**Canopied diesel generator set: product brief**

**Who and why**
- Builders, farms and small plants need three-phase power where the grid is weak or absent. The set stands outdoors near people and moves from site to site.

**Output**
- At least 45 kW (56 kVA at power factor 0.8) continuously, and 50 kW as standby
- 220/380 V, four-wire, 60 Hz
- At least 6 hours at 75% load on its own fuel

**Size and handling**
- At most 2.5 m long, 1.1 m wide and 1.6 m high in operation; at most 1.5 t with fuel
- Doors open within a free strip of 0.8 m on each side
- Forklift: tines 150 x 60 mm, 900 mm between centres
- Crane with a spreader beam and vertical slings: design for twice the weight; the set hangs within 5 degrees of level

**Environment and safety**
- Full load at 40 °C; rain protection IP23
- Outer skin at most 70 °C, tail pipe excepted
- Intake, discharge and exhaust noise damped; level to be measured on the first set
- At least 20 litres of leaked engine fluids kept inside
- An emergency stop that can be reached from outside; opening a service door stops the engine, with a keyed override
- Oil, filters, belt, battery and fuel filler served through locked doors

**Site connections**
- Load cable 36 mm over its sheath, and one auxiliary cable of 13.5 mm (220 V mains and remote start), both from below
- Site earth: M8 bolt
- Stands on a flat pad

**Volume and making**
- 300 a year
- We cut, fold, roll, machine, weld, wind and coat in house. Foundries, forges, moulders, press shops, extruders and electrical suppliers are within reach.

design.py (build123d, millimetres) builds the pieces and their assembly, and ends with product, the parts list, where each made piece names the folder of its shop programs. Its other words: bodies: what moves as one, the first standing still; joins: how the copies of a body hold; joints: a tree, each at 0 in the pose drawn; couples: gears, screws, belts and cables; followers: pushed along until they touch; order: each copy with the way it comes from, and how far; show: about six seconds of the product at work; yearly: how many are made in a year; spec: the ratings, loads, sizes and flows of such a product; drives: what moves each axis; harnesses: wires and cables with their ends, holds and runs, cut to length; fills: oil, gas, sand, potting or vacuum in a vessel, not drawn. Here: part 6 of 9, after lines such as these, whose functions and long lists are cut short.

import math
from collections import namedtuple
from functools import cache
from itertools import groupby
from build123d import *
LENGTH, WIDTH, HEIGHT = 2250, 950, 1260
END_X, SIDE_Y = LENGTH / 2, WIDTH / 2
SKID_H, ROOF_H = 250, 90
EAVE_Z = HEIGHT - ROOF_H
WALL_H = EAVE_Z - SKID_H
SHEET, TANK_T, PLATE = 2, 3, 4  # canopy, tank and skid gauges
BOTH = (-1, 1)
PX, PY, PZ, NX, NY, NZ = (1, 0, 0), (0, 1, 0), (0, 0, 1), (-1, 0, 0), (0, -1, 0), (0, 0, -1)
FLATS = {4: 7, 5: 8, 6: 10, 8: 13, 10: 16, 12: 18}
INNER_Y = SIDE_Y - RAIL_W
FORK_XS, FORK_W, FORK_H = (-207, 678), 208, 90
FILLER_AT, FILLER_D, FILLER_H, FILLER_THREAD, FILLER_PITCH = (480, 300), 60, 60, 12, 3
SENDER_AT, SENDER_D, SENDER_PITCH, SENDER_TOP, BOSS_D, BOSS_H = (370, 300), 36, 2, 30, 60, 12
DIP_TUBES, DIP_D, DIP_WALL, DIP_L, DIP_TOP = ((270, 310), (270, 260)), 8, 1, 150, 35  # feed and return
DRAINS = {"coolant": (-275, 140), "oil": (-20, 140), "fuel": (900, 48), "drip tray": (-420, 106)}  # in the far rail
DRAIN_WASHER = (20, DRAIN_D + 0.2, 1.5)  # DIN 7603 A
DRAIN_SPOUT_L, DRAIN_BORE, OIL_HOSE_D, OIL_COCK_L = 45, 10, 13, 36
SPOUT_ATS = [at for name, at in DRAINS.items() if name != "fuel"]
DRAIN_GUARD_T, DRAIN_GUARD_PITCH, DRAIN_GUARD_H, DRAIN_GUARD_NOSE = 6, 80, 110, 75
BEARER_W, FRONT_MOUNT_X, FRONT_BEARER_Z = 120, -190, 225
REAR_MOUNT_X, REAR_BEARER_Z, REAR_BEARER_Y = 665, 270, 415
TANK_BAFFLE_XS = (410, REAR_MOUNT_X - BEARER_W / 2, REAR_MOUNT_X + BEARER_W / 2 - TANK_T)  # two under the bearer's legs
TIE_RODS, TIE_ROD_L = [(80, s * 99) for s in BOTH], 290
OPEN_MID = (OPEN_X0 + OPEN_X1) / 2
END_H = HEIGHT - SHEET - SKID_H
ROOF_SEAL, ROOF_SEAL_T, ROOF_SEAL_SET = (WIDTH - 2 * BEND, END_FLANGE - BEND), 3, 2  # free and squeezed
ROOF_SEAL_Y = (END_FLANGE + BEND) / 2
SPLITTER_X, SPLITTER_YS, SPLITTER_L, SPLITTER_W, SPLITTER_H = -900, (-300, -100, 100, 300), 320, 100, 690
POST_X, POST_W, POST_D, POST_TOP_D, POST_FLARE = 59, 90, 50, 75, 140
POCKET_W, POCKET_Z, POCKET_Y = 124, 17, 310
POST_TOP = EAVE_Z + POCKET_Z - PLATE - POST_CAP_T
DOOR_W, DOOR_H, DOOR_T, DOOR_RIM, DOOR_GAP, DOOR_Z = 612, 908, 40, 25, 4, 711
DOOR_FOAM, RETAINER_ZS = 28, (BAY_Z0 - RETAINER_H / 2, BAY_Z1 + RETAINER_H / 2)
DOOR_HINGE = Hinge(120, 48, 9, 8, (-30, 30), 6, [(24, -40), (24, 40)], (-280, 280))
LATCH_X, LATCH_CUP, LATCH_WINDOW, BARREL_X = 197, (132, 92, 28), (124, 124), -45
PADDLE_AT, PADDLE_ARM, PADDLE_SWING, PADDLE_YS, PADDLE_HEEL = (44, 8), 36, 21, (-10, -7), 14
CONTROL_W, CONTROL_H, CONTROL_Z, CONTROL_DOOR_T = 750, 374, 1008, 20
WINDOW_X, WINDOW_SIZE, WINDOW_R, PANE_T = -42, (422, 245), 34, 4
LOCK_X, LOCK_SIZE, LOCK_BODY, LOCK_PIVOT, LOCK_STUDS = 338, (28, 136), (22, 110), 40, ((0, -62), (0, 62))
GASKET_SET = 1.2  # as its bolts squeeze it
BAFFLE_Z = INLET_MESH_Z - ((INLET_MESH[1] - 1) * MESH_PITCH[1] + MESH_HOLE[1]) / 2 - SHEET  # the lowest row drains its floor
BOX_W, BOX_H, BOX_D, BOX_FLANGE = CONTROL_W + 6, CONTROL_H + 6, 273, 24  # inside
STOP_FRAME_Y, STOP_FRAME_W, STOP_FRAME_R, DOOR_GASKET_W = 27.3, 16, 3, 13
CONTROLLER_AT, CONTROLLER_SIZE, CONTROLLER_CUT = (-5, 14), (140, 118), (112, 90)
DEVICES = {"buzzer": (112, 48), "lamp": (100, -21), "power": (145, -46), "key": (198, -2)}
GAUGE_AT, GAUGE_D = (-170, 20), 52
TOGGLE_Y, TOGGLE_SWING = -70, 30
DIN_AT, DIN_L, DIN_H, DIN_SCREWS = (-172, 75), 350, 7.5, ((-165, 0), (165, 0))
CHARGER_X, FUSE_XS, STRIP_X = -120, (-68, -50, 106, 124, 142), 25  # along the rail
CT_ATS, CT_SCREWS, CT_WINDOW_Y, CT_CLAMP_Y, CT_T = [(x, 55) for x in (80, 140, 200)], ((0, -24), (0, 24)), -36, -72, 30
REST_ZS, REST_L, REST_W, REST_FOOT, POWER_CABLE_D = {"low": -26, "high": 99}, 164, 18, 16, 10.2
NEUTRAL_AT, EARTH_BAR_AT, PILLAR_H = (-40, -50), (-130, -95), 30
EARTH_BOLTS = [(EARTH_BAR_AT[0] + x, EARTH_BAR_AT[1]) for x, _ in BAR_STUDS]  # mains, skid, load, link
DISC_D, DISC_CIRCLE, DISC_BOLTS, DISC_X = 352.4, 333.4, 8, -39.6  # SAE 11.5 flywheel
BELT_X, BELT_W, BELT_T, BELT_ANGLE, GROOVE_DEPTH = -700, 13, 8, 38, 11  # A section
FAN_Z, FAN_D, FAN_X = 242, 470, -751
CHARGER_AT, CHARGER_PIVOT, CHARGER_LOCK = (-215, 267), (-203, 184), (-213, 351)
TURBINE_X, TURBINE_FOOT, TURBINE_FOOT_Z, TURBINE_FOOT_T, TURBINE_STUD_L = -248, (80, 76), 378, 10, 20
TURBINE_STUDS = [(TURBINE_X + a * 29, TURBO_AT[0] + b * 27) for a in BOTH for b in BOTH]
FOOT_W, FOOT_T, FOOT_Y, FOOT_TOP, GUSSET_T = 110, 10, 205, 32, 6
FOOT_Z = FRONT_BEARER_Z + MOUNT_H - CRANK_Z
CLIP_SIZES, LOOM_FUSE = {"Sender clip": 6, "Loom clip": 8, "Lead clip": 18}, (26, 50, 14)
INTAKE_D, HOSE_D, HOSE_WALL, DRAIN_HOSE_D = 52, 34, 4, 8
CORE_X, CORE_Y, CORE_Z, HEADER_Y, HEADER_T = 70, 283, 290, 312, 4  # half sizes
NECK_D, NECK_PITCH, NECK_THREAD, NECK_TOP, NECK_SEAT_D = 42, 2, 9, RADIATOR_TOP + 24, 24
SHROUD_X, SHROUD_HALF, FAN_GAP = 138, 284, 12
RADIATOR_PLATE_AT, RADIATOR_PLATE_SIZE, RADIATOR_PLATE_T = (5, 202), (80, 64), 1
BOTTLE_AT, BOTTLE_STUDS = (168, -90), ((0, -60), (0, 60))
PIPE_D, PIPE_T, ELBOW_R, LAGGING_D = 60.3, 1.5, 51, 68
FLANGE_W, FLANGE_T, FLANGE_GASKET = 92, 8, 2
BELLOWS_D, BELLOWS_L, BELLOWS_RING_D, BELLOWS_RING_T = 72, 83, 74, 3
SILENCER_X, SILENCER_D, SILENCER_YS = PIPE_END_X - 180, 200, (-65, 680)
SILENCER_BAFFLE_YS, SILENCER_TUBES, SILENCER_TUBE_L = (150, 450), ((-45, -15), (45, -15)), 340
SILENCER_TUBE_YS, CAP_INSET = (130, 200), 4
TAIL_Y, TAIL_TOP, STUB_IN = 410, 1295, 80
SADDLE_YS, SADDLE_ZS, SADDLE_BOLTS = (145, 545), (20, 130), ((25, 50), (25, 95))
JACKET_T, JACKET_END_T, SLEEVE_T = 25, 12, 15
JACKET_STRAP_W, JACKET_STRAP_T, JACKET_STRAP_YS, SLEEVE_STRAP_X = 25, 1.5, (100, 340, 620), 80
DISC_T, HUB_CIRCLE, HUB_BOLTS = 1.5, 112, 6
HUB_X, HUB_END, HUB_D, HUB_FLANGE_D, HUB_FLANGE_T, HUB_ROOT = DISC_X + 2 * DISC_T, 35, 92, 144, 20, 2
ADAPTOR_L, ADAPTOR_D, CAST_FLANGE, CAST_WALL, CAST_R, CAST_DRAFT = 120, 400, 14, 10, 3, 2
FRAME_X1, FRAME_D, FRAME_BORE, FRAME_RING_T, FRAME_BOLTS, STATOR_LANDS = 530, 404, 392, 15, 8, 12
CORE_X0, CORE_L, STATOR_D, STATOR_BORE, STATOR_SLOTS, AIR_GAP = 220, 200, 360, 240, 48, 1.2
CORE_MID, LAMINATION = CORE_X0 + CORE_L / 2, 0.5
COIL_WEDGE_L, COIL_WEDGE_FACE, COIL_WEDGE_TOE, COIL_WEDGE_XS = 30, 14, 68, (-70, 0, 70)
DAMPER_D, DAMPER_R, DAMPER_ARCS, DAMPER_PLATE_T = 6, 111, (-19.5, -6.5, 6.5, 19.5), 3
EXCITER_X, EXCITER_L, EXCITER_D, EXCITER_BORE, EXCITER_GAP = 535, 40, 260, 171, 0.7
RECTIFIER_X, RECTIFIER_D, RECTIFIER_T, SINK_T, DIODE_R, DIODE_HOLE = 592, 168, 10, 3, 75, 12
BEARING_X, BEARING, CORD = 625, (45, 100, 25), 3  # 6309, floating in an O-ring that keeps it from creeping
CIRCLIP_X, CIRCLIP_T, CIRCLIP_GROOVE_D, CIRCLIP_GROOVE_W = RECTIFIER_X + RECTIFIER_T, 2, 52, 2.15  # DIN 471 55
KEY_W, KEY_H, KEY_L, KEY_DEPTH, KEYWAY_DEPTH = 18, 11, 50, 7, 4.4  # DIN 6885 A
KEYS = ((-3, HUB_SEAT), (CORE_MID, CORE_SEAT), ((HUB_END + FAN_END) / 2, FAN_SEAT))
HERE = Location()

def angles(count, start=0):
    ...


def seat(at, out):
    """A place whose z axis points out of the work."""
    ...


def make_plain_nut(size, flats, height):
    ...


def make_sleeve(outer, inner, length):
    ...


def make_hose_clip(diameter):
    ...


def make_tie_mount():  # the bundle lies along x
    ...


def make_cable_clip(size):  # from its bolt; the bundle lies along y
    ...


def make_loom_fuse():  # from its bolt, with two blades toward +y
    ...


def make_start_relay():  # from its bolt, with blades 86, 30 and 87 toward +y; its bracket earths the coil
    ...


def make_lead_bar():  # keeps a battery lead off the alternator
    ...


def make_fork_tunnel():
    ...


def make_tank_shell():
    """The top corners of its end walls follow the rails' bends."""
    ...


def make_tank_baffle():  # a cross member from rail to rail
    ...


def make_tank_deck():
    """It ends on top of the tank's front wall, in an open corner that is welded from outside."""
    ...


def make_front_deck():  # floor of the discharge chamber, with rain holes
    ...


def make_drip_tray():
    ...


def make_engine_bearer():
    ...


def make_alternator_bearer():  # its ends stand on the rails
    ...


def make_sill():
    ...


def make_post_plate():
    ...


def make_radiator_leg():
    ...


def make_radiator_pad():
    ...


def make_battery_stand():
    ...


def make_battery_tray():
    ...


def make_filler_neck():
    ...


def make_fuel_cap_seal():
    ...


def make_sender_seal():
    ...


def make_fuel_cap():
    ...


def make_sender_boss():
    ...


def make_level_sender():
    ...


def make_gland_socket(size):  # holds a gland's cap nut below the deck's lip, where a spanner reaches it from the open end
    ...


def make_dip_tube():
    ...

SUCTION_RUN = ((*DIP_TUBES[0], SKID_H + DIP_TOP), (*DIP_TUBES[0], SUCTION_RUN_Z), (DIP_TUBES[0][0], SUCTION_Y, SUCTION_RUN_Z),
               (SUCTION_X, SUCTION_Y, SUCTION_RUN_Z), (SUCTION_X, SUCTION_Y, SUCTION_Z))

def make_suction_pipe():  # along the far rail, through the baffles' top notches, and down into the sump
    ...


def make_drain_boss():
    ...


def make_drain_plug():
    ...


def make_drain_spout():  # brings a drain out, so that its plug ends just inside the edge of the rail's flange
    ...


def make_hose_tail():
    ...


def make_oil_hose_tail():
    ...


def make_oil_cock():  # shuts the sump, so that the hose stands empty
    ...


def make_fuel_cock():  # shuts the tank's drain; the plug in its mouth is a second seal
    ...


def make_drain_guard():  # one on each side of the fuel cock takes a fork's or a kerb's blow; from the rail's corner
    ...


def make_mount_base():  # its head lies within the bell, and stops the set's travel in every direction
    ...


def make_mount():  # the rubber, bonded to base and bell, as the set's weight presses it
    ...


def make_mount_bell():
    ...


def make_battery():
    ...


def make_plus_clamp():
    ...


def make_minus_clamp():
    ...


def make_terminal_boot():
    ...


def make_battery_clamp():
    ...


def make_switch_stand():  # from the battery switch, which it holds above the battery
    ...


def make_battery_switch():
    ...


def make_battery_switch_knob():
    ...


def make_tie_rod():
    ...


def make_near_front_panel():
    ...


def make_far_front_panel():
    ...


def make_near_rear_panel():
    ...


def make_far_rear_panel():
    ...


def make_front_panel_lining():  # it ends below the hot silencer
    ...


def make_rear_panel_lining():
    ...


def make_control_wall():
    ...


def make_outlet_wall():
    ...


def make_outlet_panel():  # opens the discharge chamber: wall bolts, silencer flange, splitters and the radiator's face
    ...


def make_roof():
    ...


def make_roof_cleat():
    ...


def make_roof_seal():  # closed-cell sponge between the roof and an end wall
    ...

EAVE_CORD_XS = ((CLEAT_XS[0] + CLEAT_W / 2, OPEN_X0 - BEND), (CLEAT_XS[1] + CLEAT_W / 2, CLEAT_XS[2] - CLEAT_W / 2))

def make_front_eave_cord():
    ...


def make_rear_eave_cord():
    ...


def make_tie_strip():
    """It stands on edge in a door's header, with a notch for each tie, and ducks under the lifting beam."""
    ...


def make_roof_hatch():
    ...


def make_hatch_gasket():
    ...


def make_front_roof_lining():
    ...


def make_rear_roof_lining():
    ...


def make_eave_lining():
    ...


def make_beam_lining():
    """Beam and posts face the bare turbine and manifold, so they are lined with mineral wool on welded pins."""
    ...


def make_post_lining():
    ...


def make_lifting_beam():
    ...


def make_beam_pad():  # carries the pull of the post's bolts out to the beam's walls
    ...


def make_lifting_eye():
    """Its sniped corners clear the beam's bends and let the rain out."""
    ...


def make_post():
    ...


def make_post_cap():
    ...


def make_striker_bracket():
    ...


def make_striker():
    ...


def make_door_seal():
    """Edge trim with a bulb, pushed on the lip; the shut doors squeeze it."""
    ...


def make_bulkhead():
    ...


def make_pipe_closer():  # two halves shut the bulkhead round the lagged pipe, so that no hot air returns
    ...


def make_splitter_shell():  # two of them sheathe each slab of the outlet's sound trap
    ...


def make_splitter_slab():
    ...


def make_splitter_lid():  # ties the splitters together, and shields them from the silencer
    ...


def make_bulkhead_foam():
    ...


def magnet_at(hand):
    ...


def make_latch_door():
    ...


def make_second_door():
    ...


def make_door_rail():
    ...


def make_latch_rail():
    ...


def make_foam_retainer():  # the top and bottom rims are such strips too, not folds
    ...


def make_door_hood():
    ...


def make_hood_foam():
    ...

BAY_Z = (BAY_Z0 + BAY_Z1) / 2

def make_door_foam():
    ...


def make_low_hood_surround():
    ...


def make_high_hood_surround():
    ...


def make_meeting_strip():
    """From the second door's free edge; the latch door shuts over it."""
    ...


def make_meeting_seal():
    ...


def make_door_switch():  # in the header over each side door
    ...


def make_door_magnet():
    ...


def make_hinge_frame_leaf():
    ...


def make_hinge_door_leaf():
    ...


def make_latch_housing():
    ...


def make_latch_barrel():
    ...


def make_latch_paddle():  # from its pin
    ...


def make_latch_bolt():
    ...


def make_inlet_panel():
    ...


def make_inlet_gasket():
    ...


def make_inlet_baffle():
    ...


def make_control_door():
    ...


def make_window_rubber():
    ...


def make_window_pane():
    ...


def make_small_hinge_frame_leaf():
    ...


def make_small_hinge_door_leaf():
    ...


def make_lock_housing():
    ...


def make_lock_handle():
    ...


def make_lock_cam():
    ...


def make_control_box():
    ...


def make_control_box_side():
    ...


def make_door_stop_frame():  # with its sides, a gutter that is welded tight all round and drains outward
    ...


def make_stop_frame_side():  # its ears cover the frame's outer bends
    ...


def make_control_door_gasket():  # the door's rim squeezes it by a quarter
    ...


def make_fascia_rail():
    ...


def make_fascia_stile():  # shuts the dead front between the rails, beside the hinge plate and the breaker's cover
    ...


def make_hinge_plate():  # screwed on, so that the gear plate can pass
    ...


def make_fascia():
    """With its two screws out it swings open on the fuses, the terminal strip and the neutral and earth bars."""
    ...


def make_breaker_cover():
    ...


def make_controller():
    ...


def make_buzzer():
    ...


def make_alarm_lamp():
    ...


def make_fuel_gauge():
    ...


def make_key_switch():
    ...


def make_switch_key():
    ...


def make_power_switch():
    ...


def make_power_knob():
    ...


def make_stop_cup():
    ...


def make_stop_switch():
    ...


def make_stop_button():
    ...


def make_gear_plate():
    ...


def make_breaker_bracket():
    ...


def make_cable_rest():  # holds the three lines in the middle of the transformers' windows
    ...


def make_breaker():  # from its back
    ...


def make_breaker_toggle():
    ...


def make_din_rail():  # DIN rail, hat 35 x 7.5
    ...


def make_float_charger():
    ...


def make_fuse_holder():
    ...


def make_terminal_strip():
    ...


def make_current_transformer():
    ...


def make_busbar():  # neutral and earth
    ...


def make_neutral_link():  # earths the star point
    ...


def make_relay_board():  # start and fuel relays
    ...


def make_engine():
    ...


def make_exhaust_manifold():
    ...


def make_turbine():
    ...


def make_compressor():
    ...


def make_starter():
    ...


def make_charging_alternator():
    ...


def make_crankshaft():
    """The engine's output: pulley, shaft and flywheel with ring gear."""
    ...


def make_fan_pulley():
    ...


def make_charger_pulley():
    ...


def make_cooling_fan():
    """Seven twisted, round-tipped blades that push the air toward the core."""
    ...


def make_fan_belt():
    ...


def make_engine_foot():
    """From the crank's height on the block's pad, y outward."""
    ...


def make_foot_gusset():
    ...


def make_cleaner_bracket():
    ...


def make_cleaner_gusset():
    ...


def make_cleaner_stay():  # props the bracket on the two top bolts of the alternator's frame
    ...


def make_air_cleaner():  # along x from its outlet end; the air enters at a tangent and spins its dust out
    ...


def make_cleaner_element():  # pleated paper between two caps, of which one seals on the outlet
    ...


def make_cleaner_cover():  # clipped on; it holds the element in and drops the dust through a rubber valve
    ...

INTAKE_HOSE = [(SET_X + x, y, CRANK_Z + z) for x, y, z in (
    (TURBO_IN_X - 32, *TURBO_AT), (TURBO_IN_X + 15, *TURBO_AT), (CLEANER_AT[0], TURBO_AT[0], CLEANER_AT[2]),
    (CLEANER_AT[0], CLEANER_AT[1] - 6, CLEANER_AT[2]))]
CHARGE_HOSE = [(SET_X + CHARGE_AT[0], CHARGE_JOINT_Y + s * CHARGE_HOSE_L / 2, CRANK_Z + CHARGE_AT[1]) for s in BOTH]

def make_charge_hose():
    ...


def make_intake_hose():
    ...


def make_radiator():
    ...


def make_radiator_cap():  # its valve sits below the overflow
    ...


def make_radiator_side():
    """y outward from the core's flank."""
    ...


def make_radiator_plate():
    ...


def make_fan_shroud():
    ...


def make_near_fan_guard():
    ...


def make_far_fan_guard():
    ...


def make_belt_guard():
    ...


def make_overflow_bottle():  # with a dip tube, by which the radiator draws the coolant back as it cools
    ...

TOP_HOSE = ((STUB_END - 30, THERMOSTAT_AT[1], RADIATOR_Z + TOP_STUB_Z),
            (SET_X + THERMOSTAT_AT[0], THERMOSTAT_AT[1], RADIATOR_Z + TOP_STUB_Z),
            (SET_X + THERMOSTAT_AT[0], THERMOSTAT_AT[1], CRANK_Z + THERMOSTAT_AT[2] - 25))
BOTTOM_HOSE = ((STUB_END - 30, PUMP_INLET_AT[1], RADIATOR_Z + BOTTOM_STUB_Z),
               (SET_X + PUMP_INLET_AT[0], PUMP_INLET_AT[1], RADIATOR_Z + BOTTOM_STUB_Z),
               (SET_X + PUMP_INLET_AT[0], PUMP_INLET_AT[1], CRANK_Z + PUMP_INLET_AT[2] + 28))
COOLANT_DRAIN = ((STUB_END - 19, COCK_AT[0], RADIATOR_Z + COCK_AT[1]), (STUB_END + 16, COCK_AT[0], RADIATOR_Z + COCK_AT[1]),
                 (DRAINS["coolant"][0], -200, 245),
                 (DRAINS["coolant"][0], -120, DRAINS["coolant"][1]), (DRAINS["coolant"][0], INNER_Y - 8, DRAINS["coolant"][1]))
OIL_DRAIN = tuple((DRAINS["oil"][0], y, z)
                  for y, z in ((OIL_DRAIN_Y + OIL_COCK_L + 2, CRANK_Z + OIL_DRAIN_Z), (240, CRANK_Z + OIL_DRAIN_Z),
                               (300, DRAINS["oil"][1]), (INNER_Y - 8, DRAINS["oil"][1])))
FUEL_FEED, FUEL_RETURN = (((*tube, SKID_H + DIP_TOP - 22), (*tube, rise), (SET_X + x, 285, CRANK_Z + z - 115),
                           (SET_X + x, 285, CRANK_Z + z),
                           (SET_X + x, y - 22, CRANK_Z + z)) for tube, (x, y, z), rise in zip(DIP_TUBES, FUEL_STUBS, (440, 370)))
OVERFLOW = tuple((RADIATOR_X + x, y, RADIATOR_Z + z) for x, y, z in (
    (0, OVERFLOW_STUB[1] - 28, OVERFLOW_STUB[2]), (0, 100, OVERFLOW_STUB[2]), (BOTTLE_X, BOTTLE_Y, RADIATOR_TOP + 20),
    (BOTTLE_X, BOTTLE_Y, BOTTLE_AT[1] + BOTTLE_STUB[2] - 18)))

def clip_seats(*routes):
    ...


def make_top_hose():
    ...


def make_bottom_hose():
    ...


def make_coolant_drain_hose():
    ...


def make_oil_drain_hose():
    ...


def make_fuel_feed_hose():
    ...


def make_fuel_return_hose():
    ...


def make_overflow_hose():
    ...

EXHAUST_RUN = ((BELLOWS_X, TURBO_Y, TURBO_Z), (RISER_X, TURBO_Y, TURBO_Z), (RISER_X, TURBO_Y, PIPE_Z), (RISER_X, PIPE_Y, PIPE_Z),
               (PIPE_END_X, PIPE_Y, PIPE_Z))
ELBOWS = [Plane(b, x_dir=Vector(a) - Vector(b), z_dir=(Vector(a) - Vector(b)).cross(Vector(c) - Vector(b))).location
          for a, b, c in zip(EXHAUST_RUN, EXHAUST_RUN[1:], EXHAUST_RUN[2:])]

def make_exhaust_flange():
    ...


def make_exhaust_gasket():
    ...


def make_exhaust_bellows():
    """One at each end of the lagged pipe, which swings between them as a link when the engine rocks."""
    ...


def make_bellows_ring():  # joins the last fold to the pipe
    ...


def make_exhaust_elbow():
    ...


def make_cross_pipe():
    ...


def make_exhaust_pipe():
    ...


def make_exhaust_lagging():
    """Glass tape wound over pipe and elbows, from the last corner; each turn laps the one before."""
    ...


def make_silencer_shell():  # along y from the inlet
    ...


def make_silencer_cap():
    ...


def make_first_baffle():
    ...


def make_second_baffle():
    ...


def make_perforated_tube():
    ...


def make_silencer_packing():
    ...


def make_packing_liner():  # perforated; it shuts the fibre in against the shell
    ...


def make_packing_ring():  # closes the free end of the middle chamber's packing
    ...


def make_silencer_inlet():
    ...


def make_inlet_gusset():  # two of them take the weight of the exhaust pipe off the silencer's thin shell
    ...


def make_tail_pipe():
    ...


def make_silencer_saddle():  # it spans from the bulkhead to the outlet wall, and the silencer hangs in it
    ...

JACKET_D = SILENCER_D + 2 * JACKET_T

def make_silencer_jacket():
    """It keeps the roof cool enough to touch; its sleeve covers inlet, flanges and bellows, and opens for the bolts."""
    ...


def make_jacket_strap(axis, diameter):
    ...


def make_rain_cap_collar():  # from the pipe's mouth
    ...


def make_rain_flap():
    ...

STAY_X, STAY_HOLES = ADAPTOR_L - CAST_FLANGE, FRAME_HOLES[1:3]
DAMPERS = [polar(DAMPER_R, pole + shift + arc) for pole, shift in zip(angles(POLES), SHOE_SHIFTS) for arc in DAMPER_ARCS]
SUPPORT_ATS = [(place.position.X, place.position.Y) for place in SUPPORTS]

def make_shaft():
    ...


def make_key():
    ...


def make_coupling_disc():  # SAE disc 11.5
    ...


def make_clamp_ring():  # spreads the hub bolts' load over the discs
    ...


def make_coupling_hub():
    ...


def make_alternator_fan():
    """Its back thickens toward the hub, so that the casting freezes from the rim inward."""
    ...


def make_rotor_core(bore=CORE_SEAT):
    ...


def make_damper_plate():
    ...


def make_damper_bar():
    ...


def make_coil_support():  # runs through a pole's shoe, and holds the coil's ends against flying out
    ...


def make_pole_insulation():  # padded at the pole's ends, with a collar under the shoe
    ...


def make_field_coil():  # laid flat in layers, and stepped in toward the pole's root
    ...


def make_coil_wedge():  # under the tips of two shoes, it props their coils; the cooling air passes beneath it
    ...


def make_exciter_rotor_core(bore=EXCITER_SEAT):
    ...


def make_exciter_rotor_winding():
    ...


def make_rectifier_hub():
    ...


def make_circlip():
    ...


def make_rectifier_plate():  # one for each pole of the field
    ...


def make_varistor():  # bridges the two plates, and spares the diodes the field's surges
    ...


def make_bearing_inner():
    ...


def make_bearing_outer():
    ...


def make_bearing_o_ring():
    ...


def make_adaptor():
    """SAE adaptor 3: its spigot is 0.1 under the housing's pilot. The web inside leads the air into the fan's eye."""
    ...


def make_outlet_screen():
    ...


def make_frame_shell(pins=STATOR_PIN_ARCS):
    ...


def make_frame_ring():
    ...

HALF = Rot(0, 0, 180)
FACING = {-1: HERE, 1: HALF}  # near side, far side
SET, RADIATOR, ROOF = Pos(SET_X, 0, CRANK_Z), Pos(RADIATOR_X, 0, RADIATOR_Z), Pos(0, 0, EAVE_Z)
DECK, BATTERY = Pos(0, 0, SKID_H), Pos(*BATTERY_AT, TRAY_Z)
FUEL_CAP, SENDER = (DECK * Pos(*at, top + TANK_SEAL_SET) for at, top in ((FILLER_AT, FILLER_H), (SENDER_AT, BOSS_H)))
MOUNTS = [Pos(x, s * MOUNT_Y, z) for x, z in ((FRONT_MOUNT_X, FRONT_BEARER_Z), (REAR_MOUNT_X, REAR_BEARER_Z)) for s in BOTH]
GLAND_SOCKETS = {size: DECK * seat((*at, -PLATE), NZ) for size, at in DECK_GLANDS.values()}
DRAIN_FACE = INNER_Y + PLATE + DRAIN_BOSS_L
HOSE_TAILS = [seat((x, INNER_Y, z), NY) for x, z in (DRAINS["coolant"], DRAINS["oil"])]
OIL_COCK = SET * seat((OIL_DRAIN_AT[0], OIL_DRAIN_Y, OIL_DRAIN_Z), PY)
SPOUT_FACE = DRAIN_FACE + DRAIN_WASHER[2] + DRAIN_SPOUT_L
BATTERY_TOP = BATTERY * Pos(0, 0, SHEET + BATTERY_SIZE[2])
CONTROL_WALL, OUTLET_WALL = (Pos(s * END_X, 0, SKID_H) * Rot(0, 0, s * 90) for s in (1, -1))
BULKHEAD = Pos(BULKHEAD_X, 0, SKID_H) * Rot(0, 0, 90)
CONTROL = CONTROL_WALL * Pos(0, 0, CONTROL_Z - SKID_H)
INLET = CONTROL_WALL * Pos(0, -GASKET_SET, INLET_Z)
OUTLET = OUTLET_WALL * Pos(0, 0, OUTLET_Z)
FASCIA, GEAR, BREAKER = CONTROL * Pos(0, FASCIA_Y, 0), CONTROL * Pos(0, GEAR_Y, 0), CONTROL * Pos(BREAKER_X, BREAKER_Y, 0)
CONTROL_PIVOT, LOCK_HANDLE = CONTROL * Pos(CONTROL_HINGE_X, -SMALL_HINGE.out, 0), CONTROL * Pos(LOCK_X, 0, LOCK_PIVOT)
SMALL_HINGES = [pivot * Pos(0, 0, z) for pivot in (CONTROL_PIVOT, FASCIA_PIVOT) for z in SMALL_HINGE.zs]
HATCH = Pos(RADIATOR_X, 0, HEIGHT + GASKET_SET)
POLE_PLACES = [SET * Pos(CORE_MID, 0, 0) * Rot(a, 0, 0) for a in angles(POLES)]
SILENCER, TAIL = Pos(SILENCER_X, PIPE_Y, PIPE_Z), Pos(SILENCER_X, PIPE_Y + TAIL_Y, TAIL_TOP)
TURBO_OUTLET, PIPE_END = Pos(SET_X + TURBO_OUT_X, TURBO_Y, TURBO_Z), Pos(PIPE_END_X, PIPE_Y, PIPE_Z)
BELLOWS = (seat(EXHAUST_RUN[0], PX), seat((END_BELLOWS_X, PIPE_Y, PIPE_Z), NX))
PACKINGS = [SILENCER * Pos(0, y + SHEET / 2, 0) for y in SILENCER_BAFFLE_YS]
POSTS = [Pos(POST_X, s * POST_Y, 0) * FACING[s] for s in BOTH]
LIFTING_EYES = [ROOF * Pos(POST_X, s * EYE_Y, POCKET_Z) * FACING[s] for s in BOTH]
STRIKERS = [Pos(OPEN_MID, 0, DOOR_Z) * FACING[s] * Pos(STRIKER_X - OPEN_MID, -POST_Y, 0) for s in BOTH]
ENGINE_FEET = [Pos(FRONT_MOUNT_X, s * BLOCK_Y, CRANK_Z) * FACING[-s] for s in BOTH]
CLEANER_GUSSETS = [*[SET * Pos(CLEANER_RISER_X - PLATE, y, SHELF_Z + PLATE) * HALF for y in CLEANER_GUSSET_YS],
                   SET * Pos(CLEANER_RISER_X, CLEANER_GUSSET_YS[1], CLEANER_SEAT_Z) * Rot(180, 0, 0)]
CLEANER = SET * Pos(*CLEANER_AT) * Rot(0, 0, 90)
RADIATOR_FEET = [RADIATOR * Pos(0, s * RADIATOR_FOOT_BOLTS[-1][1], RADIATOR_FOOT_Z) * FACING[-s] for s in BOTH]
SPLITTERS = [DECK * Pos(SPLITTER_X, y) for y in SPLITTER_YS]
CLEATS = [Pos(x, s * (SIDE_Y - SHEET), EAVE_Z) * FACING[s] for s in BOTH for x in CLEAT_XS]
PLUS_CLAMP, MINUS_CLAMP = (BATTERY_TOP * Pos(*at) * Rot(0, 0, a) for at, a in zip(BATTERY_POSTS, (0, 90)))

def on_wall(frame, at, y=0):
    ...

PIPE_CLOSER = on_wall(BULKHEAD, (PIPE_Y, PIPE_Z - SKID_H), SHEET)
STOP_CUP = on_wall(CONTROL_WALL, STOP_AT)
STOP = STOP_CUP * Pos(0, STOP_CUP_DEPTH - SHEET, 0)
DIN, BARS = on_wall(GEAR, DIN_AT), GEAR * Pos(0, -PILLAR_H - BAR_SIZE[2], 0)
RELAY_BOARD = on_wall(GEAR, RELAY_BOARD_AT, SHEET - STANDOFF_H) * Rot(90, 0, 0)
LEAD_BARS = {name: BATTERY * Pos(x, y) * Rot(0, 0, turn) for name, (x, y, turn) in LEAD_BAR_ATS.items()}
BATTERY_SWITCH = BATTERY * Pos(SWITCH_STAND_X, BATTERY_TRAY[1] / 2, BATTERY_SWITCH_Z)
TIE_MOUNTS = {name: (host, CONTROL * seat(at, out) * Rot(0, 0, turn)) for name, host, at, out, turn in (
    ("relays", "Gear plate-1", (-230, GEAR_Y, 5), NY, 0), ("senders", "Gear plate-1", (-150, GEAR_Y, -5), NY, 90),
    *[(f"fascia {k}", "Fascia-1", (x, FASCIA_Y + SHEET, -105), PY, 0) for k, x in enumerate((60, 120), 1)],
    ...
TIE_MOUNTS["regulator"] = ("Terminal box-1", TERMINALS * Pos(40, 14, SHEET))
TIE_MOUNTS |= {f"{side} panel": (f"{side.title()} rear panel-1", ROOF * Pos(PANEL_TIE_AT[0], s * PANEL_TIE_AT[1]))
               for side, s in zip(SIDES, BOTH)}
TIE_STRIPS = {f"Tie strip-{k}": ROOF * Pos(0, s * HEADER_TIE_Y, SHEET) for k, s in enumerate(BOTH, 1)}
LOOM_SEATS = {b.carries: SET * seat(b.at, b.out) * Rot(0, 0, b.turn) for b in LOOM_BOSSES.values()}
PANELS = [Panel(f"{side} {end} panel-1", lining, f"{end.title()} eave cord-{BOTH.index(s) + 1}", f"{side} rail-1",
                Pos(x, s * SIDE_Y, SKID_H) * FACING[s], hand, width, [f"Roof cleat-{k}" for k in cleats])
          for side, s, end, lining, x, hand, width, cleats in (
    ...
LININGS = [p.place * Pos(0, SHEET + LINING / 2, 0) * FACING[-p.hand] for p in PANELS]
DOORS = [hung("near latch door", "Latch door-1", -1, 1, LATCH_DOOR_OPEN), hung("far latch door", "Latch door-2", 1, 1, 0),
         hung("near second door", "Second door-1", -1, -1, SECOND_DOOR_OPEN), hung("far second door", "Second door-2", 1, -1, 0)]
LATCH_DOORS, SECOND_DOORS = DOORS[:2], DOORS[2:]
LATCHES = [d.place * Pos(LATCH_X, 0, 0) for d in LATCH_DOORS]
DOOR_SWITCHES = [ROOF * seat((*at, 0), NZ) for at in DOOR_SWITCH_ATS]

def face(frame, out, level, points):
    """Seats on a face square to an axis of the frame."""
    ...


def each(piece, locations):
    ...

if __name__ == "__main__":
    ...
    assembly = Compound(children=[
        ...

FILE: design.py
        *each(make_fork_tunnel(), [Pos(x, 0, 0) for x in FORK_XS]),  # Fork tunnel
        HERE * make_tank_shell(),  # Tank shell-1
        *each(make_tank_baffle(), [Pos(x, 0, FORK_H + TANK_T) for x in TANK_BAFFLE_XS]),  # Tank baffle
        DECK * make_tank_deck(),  # Tank deck-1
        DECK * make_front_deck(),  # Front deck-1
        HERE * make_drip_tray(),  # Drip tray-1
        Pos(FRONT_MOUNT_X, 0, FRONT_BEARER_Z) * make_engine_bearer(),  # Engine bearer-1
        Pos(REAR_MOUNT_X, 0, REAR_BEARER_Z) * make_alternator_bearer(),  # Alternator bearer-1
        *each(make_sill(), [Pos(OPEN_MID, s * SIDE_Y, SKID_H) * FACING[s] for s in BOTH]),  # Sill
        *each(make_post_plate(), POSTS),  # Post plate
        *each(make_radiator_leg(), RADIATOR_FEET),  # Radiator leg
        *each(make_radiator_pad(), RADIATOR_FEET),  # Radiator pad
        BATTERY * make_battery_stand(),  # Battery stand-1
        BATTERY * make_battery_tray(),  # Battery tray-1
        *each(make_lead_bar(), LEAD_BARS.values()),  # Lead bar
        BATTERY_SWITCH * make_switch_stand(),  # Switch stand-1
        BATTERY_SWITCH * make_battery_switch(),  # Battery switch-1
        BATTERY_SWITCH * make_battery_switch_knob(),  # Battery switch knob-1
        Pos(*FILLER_AT, SKID_H) * make_filler_neck(),  # Filler neck-1
        FUEL_CAP * make_fuel_cap(),  # Fuel cap-1
        FUEL_CAP * make_fuel_cap_seal(),  # Fuel cap seal-1
        Pos(*SENDER_AT, SKID_H) * make_sender_boss(),  # Sender boss-1
        SENDER * make_level_sender(),  # Level sender-1
        SENDER * make_sender_seal(),  # Sender seal-1
        GLAND_SOCKETS[50] * make_gland_socket(50),  # Gland socket M50-1
        GLAND_SOCKETS[25] * make_gland_socket(25),  # Gland socket M25-1
        Pos(SUCTION_RUN[0]) * make_suction_pipe(),  # Suction pipe-1
        Pos(*DIP_TUBES[1], SKID_H) * make_dip_tube(),  # Dip tube-1
        *each(make_drain_boss(), face(HERE, PY, INNER_Y + PLATE, DRAINS.values())),  # Drain boss
        *each(make_sleeve(*DRAIN_WASHER), [*face(HERE, PY, DRAIN_FACE, DRAINS.values()), *face(HERE, PY, SPOUT_FACE, DRAINS.values()), *HOSE_TAILS, OIL_COCK]),  # Drain washer
        *each(make_drain_spout(), face(HERE, PY, DRAIN_FACE + DRAIN_WASHER[2], SPOUT_ATS)),  # Drain spout
        *each(make_fuel_cock(), face(HERE, PY, DRAIN_FACE + DRAIN_WASHER[2], [DRAINS["fuel"]])),  # Fuel cock

        *each(make_drain_guard(), [Pos(DRAINS["fuel"][0] + s * DRAIN_GUARD_PITCH / 2, INNER_Y + PLATE, PLATE) for s in BOTH]),  # Drain guard
        *each(make_drain_plug(), face(HERE, PY, SPOUT_FACE + DRAIN_WASHER[2], DRAINS.values())),  # Drain plug
        HOSE_TAILS[0] * Pos(0, 0, DRAIN_WASHER[2]) * make_hose_tail(),  # Hose tail-1
        HOSE_TAILS[1] * Pos(0, 0, DRAIN_WASHER[2]) * make_oil_hose_tail(),  # Oil hose tail-1
        OIL_COCK * Pos(0, 0, DRAIN_WASHER[2]) * make_oil_cock(),  # Oil cock-1
        *each(make_mount_base(), MOUNTS),  # Mount base
        *each(make_mount(), MOUNTS),  # Mount
        *each(make_mount_bell(), MOUNTS),  # Mount bell
        BATTERY * Pos(0, 0, SHEET) * make_battery(),  # Battery-1
        PLUS_CLAMP * make_plus_clamp(),  # Plus clamp-1
        MINUS_CLAMP * make_minus_clamp(),  # Minus clamp-1
        PLUS_CLAMP * make_terminal_boot(),  # Terminal boot-1
        BATTERY_TOP * Pos(TIE_RODS[0][0], 0, 0) * make_battery_clamp(),  # Battery clamp-1
        *each(make_tie_rod(), face(BATTERY_TOP, PZ, 15, TIE_RODS)),  # Tie rod

        *each(make_post(), POSTS),  # Post
        *each(make_post_cap(), [p * Pos(0, 0, POST_TOP) for p in POSTS]),  # Post cap
        *each(make_post_lining(), POSTS),  # Post lining
        *each(make_striker_bracket(), STRIKERS),  # Striker bracket
        *each(make_striker(), STRIKERS),  # Striker
        PANELS[0].place * make_near_front_panel(),  # Near front panel-1
        PANELS[1].place * make_near_rear_panel(),  # Near rear panel-1
        PANELS[2].place * make_far_front_panel(),  # Far front panel-1
        PANELS[3].place * make_far_rear_panel(),  # Far rear panel-1
        *each(make_front_panel_lining(), LININGS[::2]),  # Front panel lining
        *each(make_rear_panel_lining(), LININGS[1::2]),  # Rear panel lining
        *each(make_roof_cleat(), CLEATS),  # Roof cleat
        OUTLET_WALL * make_outlet_wall(),  # Outlet wall-1
        OUTLET * make_outlet_panel(),  # Outlet panel-1
        CONTROL_WALL * make_control_wall(),  # Control wall-1
        BULKHEAD * make_bulkhead(),  # Bulkhead-1
        *each(make_pipe_closer(), [PIPE_CLOSER * Rot(0, a, 0) for a in angles(2)]),  # Pipe closer
        *each(make_bulkhead_foam(), [on_wall(BULKHEAD, (s * (HEADER_Y + 60), 405)) for s in BOTH]),  # Bulkhead foam
        *each(make_splitter_shell(), [place * FACING[s] for place in SPLITTERS for s in BOTH]),  # Splitter shell
        *each(make_splitter_slab(), SPLITTERS),  # Splitter slab
        DECK * Pos(SPLITTER_X, 0, SPLITTER_H) * make_splitter_lid(),  # Splitter lid-1
        ROOF * make_roof(),  # Roof-1
        *each(make_roof_seal(), [wall * Pos(0, ROOF_SEAL_Y, END_H - ROOF_SEAL_SET) for wall in (OUTLET_WALL, CONTROL_WALL)]),  # Roof seal
        *each(make_front_eave_cord(), [ROOF * Pos(sum(EAVE_CORD_XS[0]) / 2, s * SIDE_Y) * FACING[s] for s in BOTH]),  # Front eave cord
        *each(make_rear_eave_cord(), [ROOF * Pos(sum(EAVE_CORD_XS[1]) / 2, s * SIDE_Y) * FACING[s] for s in BOTH]),  # Rear eave cord
        *each(make_tie_strip(), TIE_STRIPS.values()),  # Tie strip
        ROOF * Pos(POST_X, 0, POCKET_Z) * make_lifting_beam(),  # Lifting beam-1
        *each(make_lifting_eye(), LIFTING_EYES),  # Lifting eye
        *each(make_beam_pad(), [post * Pos(0, 0, EAVE_Z + POCKET_Z) for post in POSTS]),  # Beam pad
        Pos(0, 0, HEIGHT - SHEET) * make_front_roof_lining(),  # Front roof lining-1
        Pos(0, 0, HEIGHT - SHEET) * make_rear_roof_lining(),  # Rear roof lining-1
        *each(make_eave_lining(), [ROOF * Pos(POST_X + e * 340, s * SIDE_Y, 0) * FACING[s] for s in BOTH for e in BOTH]),  # Eave lining
        ROOF * Pos(POST_X, 0, POCKET_Z - PLATE) * make_beam_lining(),  # Beam lining-1
        HATCH * Pos(0, 0, -GASKET_SET) * make_hatch_gasket(),  # Hatch gasket-1
        HATCH * make_roof_hatch(),  # Roof hatch-1
        *each(make_door_seal(), [Pos(OPEN_MID, s * SIDE_Y, SKID_H + WALL_H / 2) * FACING[s] for s in BOTH]),  # Door seal

        *each(make_latch_door(), [d.place for d in LATCH_DOORS]),  # Latch door
        *each(make_second_door(), [d.place for d in SECOND_DOORS]),  # Second door
        *each(make_latch_rail(), [d.place for d in LATCH_DOORS]),  # Latch rail
        *each(make_door_rail(), [d.place for d in SECOND_DOORS]),  # Door rail
        *each(make_foam_retainer(), [d.place * Pos(0, 0, s * z) for d in DOORS for z in RETAINER_ZS for s in BOTH]),  # Foam retainer
        *each(make_door_hood(), [d.place * Pos(0, SHEET, d.hood_z) for d in DOORS]),  # Door hood
        *each(make_hood_foam(), [d.place * Pos(0, SHEET, d.hood_z) for d in DOORS]),  # Hood foam
        *each(make_door_foam(), [d.place * Pos(0, SHEET, d.hand * BAY_Z) for d in DOORS]),  # Door foam
        *each(make_low_hood_surround(), [d.place * Pos(0, SHEET, -BAY_Z) for d in LATCH_DOORS]),  # Low hood surround
        *each(make_high_hood_surround(), [d.place * Pos(0, SHEET, BAY_Z) for d in SECOND_DOORS]),  # High hood surround
        *each(make_meeting_strip(), [d.place * Pos(-DOOR_W / 2, 0, 0) for d in SECOND_DOORS]),  # Meeting strip
        *each(make_meeting_seal(), [d.place * Pos(-DOOR_W / 2, 0, 0) for d in SECOND_DOORS]),  # Meeting seal
        *each(make_hinge_frame_leaf(), [d.pivot * Pos(0, 0, z) * Rot(0, 90 - 90 * d.hand, 0) for d in DOORS for z in DOOR_HINGE.zs]),  # Hinge frame leaf
        *each(make_hinge_door_leaf(), [d.swung * Pos(0, 0, z) * Rot(0, 90 - 90 * d.hand, 0) for d in DOORS for z in DOOR_HINGE.zs]),  # Hinge door leaf
        *each(make_latch_housing(), LATCHES),  # Latch housing
        *each(make_latch_barrel(), [p * Pos(BARREL_X, 0, 0) for p in LATCHES]),  # Latch barrel
        *each(make_latch_paddle(), [p * Pos(*PADDLE_AT) for p in LATCHES]),  # Latch paddle
        *each(make_latch_bolt(), LATCHES),  # Latch bolt
        *each(make_door_magnet(), [d.place * Pos(*magnet_at(d.hand), DOOR_H / 2) for d in DOORS]),  # Door magnet
        *each(make_door_switch(), DOOR_SWITCHES),  # Door switch

        INLET * Pos(0, GASKET_SET, 0) * make_inlet_gasket(),  # Inlet gasket-1
        INLET * make_inlet_panel(),  # Inlet panel-1
        INLET * Pos(0, 0, BAFFLE_Z) * make_inlet_baffle(),  # Inlet baffle-1
        CONTROL * make_control_door(),  # Control door-1
        CONTROL * Pos(WINDOW_X, 0, 0) * make_window_rubber(),  # Window rubber-1
        CONTROL * Pos(WINDOW_X, 0, 0) * make_window_pane(),  # Window pane-1
        *each(make_small_hinge_frame_leaf(), SMALL_HINGES),  # Small hinge frame leaf
        *each(make_small_hinge_door_leaf(), SMALL_HINGES),  # Small hinge door leaf
        CONTROL * Pos(LOCK_X, 0, 0) * make_lock_housing(),  # Lock housing-1
        LOCK_HANDLE * make_lock_handle(),  # Lock handle-1
        LOCK_HANDLE * make_lock_cam(),  # Lock cam-1
        CONTROL * make_control_box(),  # Control box-1
        *each(make_control_box_side(), [CONTROL * Pos(s * (BOX_W + SHEET) / 2, 0, 0) for s in BOTH]),  # Control box side
        CONTROL * make_door_stop_frame(),  # Door stop frame-1
        *each(make_stop_frame_side(), [CONTROL * Pos(s * (CONTROL_W + SHEET) / 2, 0, 0) for s in BOTH]),  # Stop frame side
        CONTROL * Pos(0, STOP_FRAME_Y, 0) * make_control_door_gasket(),  # Control door gasket-1
        *each(make_fascia_rail(), [FASCIA * Pos(0, SHEET, 0) * Rot(0, a, 0) for a in angles(2)]),  # Fascia rail
        *each(make_fascia_stile(), [FASCIA * Pos(0, SHEET, 0) * Rot(0, a, 0) for a in angles(2)]),  # Fascia stile
        FASCIA * make_hinge_plate(),  # Hinge plate-1
        FASCIA * make_fascia(),  # Fascia-1
        FASCIA * make_breaker_cover(),  # Breaker cover-1
        on_wall(FASCIA, CONTROLLER_AT) * make_controller(),  # Controller-1
        on_wall(FASCIA, DEVICES["buzzer"]) * make_buzzer(),  # Buzzer-1
        on_wall(FASCIA, DEVICES["lamp"]) * make_alarm_lamp(),  # Alarm lamp-1
        on_wall(FASCIA, DEVICES["power"]) * make_power_switch(),  # Power switch-1
        on_wall(FASCIA, DEVICES["power"]) * make_power_knob(),  # Power knob-1
        on_wall(FASCIA, DEVICES["key"]) * make_key_switch(),  # Key switch-1
        on_wall(FASCIA, DEVICES["key"]) * make_switch_key(),  # Switch key-1
        on_wall(FASCIA, GAUGE_AT) * make_fuel_gauge(),  # Fuel gauge-1
        STOP_CUP * make_stop_cup(),  # Stop cup-1
        STOP * make_stop_switch(),  # Stop switch-1
        STOP * make_stop_button(),  # Stop button-1
        GEAR * make_gear_plate(),  # Gear plate-1
        BREAKER * make_breaker_bracket(),  # Breaker bracket-1
        *each(make_cable_rest(), [on_wall(GEAR, (CT_ATS[1][0], z)) for z in REST_ZS.values()]),  # Cable rest
        BREAKER * make_breaker(),  # Breaker-1
        BREAKER * Pos(0, TOGGLE_Y, 0) * Rot(TOGGLE_SWING / 2, 0, 0) * make_breaker_toggle(),  # Breaker toggle-1
        DIN * make_din_rail(),  # DIN rail-1
        DIN * Pos(CHARGER_X, -DIN_H, 0) * make_float_charger(),  # Float charger-1
        *each(make_fuse_holder(), [DIN * Pos(x, -DIN_H, 0) for x in FUSE_XS]),  # Fuse holder
        DIN * Pos(STRIP_X, -DIN_H, 0) * make_terminal_strip(),  # Terminal strip-1
        *each(make_current_transformer(), [on_wall(GEAR, at) for at in CT_ATS]),  # Current transformer
        *each(make_busbar(), [on_wall(GEAR, at, -PILLAR_H) for at in (NEUTRAL_AT, EARTH_BAR_AT)]),  # Busbar
        on_wall(BARS, EARTH_BOLTS[3]) * make_neutral_link(),  # Neutral link-1
        *each(make_tie_mount(), [place for _, place in TIE_MOUNTS.values()]),  # Tie mount
        RELAY_BOARD * make_relay_board(),  # Relay board-1

        SET * make_engine(),  # Engine-1
        SET * make_crankshaft(),  # Crankshaft-1
        SET * make_exhaust_manifold(),  # Exhaust manifold-1
        SET * make_turbine(),  # Turbine-1
        *each(make_plain_nut(8, FLATS[8], 10), face(SET, PZ, TURBINE_FOOT_Z + TURBINE_FOOT_T, TURBINE_STUDS)),  # Turbine nut
        SET * make_compressor(),  # Compressor-1
        Pos(CHARGE_HOSE[0]) * make_charge_hose(),  # Charge hose-1
        *each(make_hose_clip(INTAKE_D + 2 * HOSE_WALL), clip_seats(CHARGE_HOSE)),  # Charge clip
        SET * make_starter(),  # Starter-1
        SET * make_charging_alternator(),  # Charging alternator-1
        SET * Pos(BELT_X, *CHARGER_AT) * make_charger_pulley(),  # Charger pulley-1
        SET * Pos(BELT_X, 0, FAN_Z) * make_fan_pulley(),  # Fan pulley-1
        SET * Pos(FAN_X, 0, FAN_Z) * make_cooling_fan(),  # Cooling fan-1
        SET * Pos(BELT_X, 0, 0) * make_fan_belt(),  # Fan belt-1
        *each(make_cable_clip(CLIP_SIZES["Loom clip"]), [p for name, p in LOOM_SEATS.items() if "Loom clip" in name]),  # Loom clip
        LOOM_SEATS["Sender clip-1"] * make_cable_clip(CLIP_SIZES["Sender clip"]),  # Sender clip-1
        LOOM_SEATS["Lead clip-1"] * make_cable_clip(CLIP_SIZES["Lead clip"]),  # Lead clip-1
        LOOM_SEATS["Loom fuse-1"] * make_loom_fuse(),  # Loom fuse-1
        LOOM_SEATS["Start relay-1"] * make_start_relay(),  # Start relay-1
        *each(make_engine_foot(), ENGINE_FEET),  # Engine foot
        *each(make_foot_gusset(), [p * Pos(s * (FOOT_W / 2 - GUSSET_T), FOOT_T, FOOT_Z + FOOT_T) for p in ENGINE_FEET for s in BOTH]),  # Foot gusset
        SET * make_cleaner_bracket(),  # Cleaner bracket-1
        *each(make_cleaner_gusset(), CLEANER_GUSSETS),  # Cleaner gusset
        SET * Pos(STAY_X, 0, 0) * make_cleaner_stay(),  # Cleaner stay-1
        CLEANER * make_air_cleaner(),  # Air cleaner-1
        CLEANER * make_cleaner_element(),  # Cleaner element-1
        CLEANER * make_cleaner_cover(),  # Cleaner cover-1
        Pos(INTAKE_HOSE[0]) * make_intake_hose(),  # Intake hose-1
        *each(make_hose_clip(INTAKE_D + 2 * HOSE_WALL), clip_seats(INTAKE_HOSE)),  # Intake clip
        RADIATOR * make_radiator(),  # Radiator-1
        RADIATOR * Pos(0, 0, NECK_TOP) * make_radiator_cap(),  # Radiator cap-1
        *each(make_radiator_side(), [RADIATOR * Pos(0, s * CORE_Y, 0) * FACING[-s] for s in BOTH]),  # Radiator side
        on_wall(RADIATOR, RADIATOR_PLATE_AT, -CORE_Y - SHEET) * make_radiator_plate(),  # Radiator plate-1
        RADIATOR * make_fan_shroud(),  # Fan shroud-1
        RADIATOR * make_near_fan_guard(),  # Near fan guard-1
        RADIATOR * make_far_fan_guard(),  # Far fan guard-1
        RADIATOR * Pos(0, -SHROUD_HALF - SHEET, 0) * make_belt_guard(),  # Belt guard-1
        on_wall(RADIATOR, BOTTLE_AT, SHROUD_HALF + SHEET) * make_overflow_bottle(),  # Overflow bottle-1
        Pos(TOP_HOSE[0]) * make_top_hose(),  # Top hose-1
        Pos(BOTTOM_HOSE[0]) * make_bottom_hose(),  # Bottom hose-1
        *each(make_hose_clip(HOSE_D + 2 * HOSE_WALL), clip_seats(TOP_HOSE, BOTTOM_HOSE)),  # Coolant clip
        Pos(COOLANT_DRAIN[0]) * make_coolant_drain_hose(),  # Coolant drain hose-1
        Pos(OIL_DRAIN[0]) * make_oil_drain_hose(),  # Oil drain hose-1
        Pos(FUEL_FEED[0]) * make_fuel_feed_hose(),  # Fuel feed hose-1
        Pos(FUEL_RETURN[0]) * make_fuel_return_hose(),  # Fuel return hose-1
        Pos(OVERFLOW[0]) * make_overflow_hose(),  # Overflow hose-1
        *each(make_hose_clip(DRAIN_HOSE_D + 5), clip_seats(COOLANT_DRAIN, FUEL_FEED, FUEL_RETURN, OVERFLOW)),  # Small clip
        *each(make_hose_clip(OIL_HOSE_D + 2 * HOSE_WALL), clip_seats(OIL_DRAIN)),  # Oil clip

        *each(make_exhaust_gasket(), (TURBO_OUTLET, PIPE_END)),  # Exhaust gasket
        *each(make_exhaust_flange(), [p * Pos(x, 0, 0) for p, x in ((TURBO_OUTLET, -FLANGE_GASKET), (PIPE_END, FLANGE_T), (PIPE_END, -FLANGE_GASKET))]),  # Exhaust flange
        *each(make_exhaust_bellows(), [p * Pos(0, 0, BELLOWS_RING_T) for p in BELLOWS]),  # Exhaust bellows
        *each(make_bellows_ring(), BELLOWS),  # Bellows ring
        *each(make_exhaust_elbow(), ELBOWS),  # Exhaust elbow
        seat(EXHAUST_RUN[2], NY) * Pos(0, 0, ELBOW_R) * make_cross_pipe(),  # Cross pipe-1
        seat(EXHAUST_RUN[3], NX) * Pos(0, 0, ELBOW_R) * make_exhaust_pipe(),  # Exhaust pipe-1
        Pos(EXHAUST_RUN[3]) * make_exhaust_lagging(),  # Exhaust lagging-1
        SILENCER * make_silencer_shell(),  # Silencer shell-1
        *each(make_silencer_cap(), [SILENCER * Pos(0, y - s * CAP_INSET, 0) for y, s in zip(SILENCER_YS, BOTH)]),  # Silencer cap
        SILENCER * Pos(0, SILENCER_BAFFLE_YS[0], 0) * make_first_baffle(),  # First baffle-1
        SILENCER * Pos(0, SILENCER_BAFFLE_YS[1], 0) * make_second_baffle(),  # Second baffle-1
        *each(make_perforated_tube(), [SILENCER * seat((x, y, z), PY) for (x, z), y in zip(SILENCER_TUBES, SILENCER_TUBE_YS)]),  # Perforated tube
        *each(make_silencer_packing(), PACKINGS),  # Silencer packing
        *each(make_packing_liner(), PACKINGS),  # Packing liner
        PACKINGS[0] * make_packing_ring(),  # Packing ring-1
        SILENCER * seat((STUB_IN, 0, 0), PX) * make_silencer_inlet(),  # Silencer inlet-1
        *each(make_inlet_gusset(), [SILENCER * Rot(a, 0, 0) for a in angles(2)]),  # Inlet gusset
        SILENCER * Pos(0, TAIL_Y, STUB_IN) * make_tail_pipe(),  # Tail pipe-1
        *each(make_silencer_saddle(), [SILENCER * Pos(0, y, 0) for y in SADDLE_YS]),  # Silencer saddle
        SILENCER * make_silencer_jacket(),  # Silencer jacket-1
        *each(make_jacket_strap("Y", JACKET_D), [SILENCER * Pos(0, y) for y in JACKET_STRAP_YS]),  # Jacket strap

        PIPE_END * Pos(SLEEVE_STRAP_X, 0) * make_jacket_strap("X", BELLOWS_RING_D + 2 * SLEEVE_T),  # Sleeve strap-1
        TAIL * make_rain_cap_collar(),  # Rain cap collar-1
        TAIL * make_rain_flap(),  # Rain flap-1

        SET * make_shaft(),  # Shaft-1
        *each(make_key(), [SET * Pos(x, 0, d / 2 - KEY_DEPTH) for x, d in KEYS]),  # Key
        *each(make_coupling_disc(), [SET * Pos(DISC_X + k * DISC_T, 0, 0) for k in range(2)]),  # Coupling disc
        SET * Pos(DISC_X, 0, 0) * make_clamp_ring(),  # Clamp ring-1
        SET * Pos(HUB_X, 0, 0) * make_coupling_hub(),  # Coupling hub-1
        SET * Pos(HUB_END, 0, 0) * make_alternator_fan(),  # Alternator fan-1
        SET * Pos(CORE_X0, 0, 0) * make_rotor_core(),  # Rotor core-1
        *each(make_damper_plate(), [SET * Pos(x, 0, 0) for x in (CORE_X0 - DAMPER_PLATE_T, CORE_X0 + CORE_L)]),  # Damper plate
        *each(make_damper_bar(), [SET * Pos(CORE_X0, *at) for at in DAMPERS]),  # Damper bar
        *each(make_coil_support(), [SET * Pos(CORE_MID, *at) for at in SUPPORT_ATS]),  # Coil support
        *each(make_pole_insulation(), POLE_PLACES),  # Pole insulation
        *each(make_field_coil(), POLE_PLACES),  # Field coil
        *each(make_coil_wedge(), [pole * Pos(x, 0, 0) for x in COIL_WEDGE_XS for pole in POLE_PLACES]),  # Coil wedge
        SET * Pos(EXCITER_X, 0, 0) * make_exciter_rotor_core(),  # Exciter rotor core-1
        SET * Pos(EXCITER_X, 0, 0) * make_exciter_rotor_winding(),  # Exciter rotor winding-1
        SET * Pos(RECTIFIER_X, 0, 0) * make_rectifier_hub(),  # Rectifier hub-1
        SET * Pos(CIRCLIP_X, 0, 0) * make_circlip(),  # Circlip-1
        *each(make_rectifier_plate(), [SET * Pos(RECTIFIER_X + RECTIFIER_T, 0, 0) * Rot(a, 0, 0) for a in angles(2)]),  # Rectifier plate
        *each(make_varistor(), [SET * Pos(RECTIFIER_X + RECTIFIER_T + SINK_T, 0, 0) * Rot(a, 0, 0) for a in angles(2)]),  # Varistor
        SET * seat((BEARING_X, 0, 0), PX) * make_bearing_inner(),  # Bearing inner-1
        SET * seat((BEARING_X, 0, 0), PX) * make_bearing_outer(),  # Bearing outer-1
        SET * seat((BEARING_X + BEARING[2] / 2, 0, 0), PX) * make_bearing_o_ring(),  # Bearing O-ring-1
        SET * make_adaptor(),  # Adaptor-1
        *each(make_outlet_screen(), [SET * Rot(a, 0, 0) for a in (180, 0)]),  # Outlet screen
        SET * make_frame_shell(),  # Frame shell-1
        *each(make_frame_ring(), [SET * Pos(ADAPTOR_L, 0, 0), SET * Pos(FRAME_X1, 0, 0) * HALF]),  # Frame ring
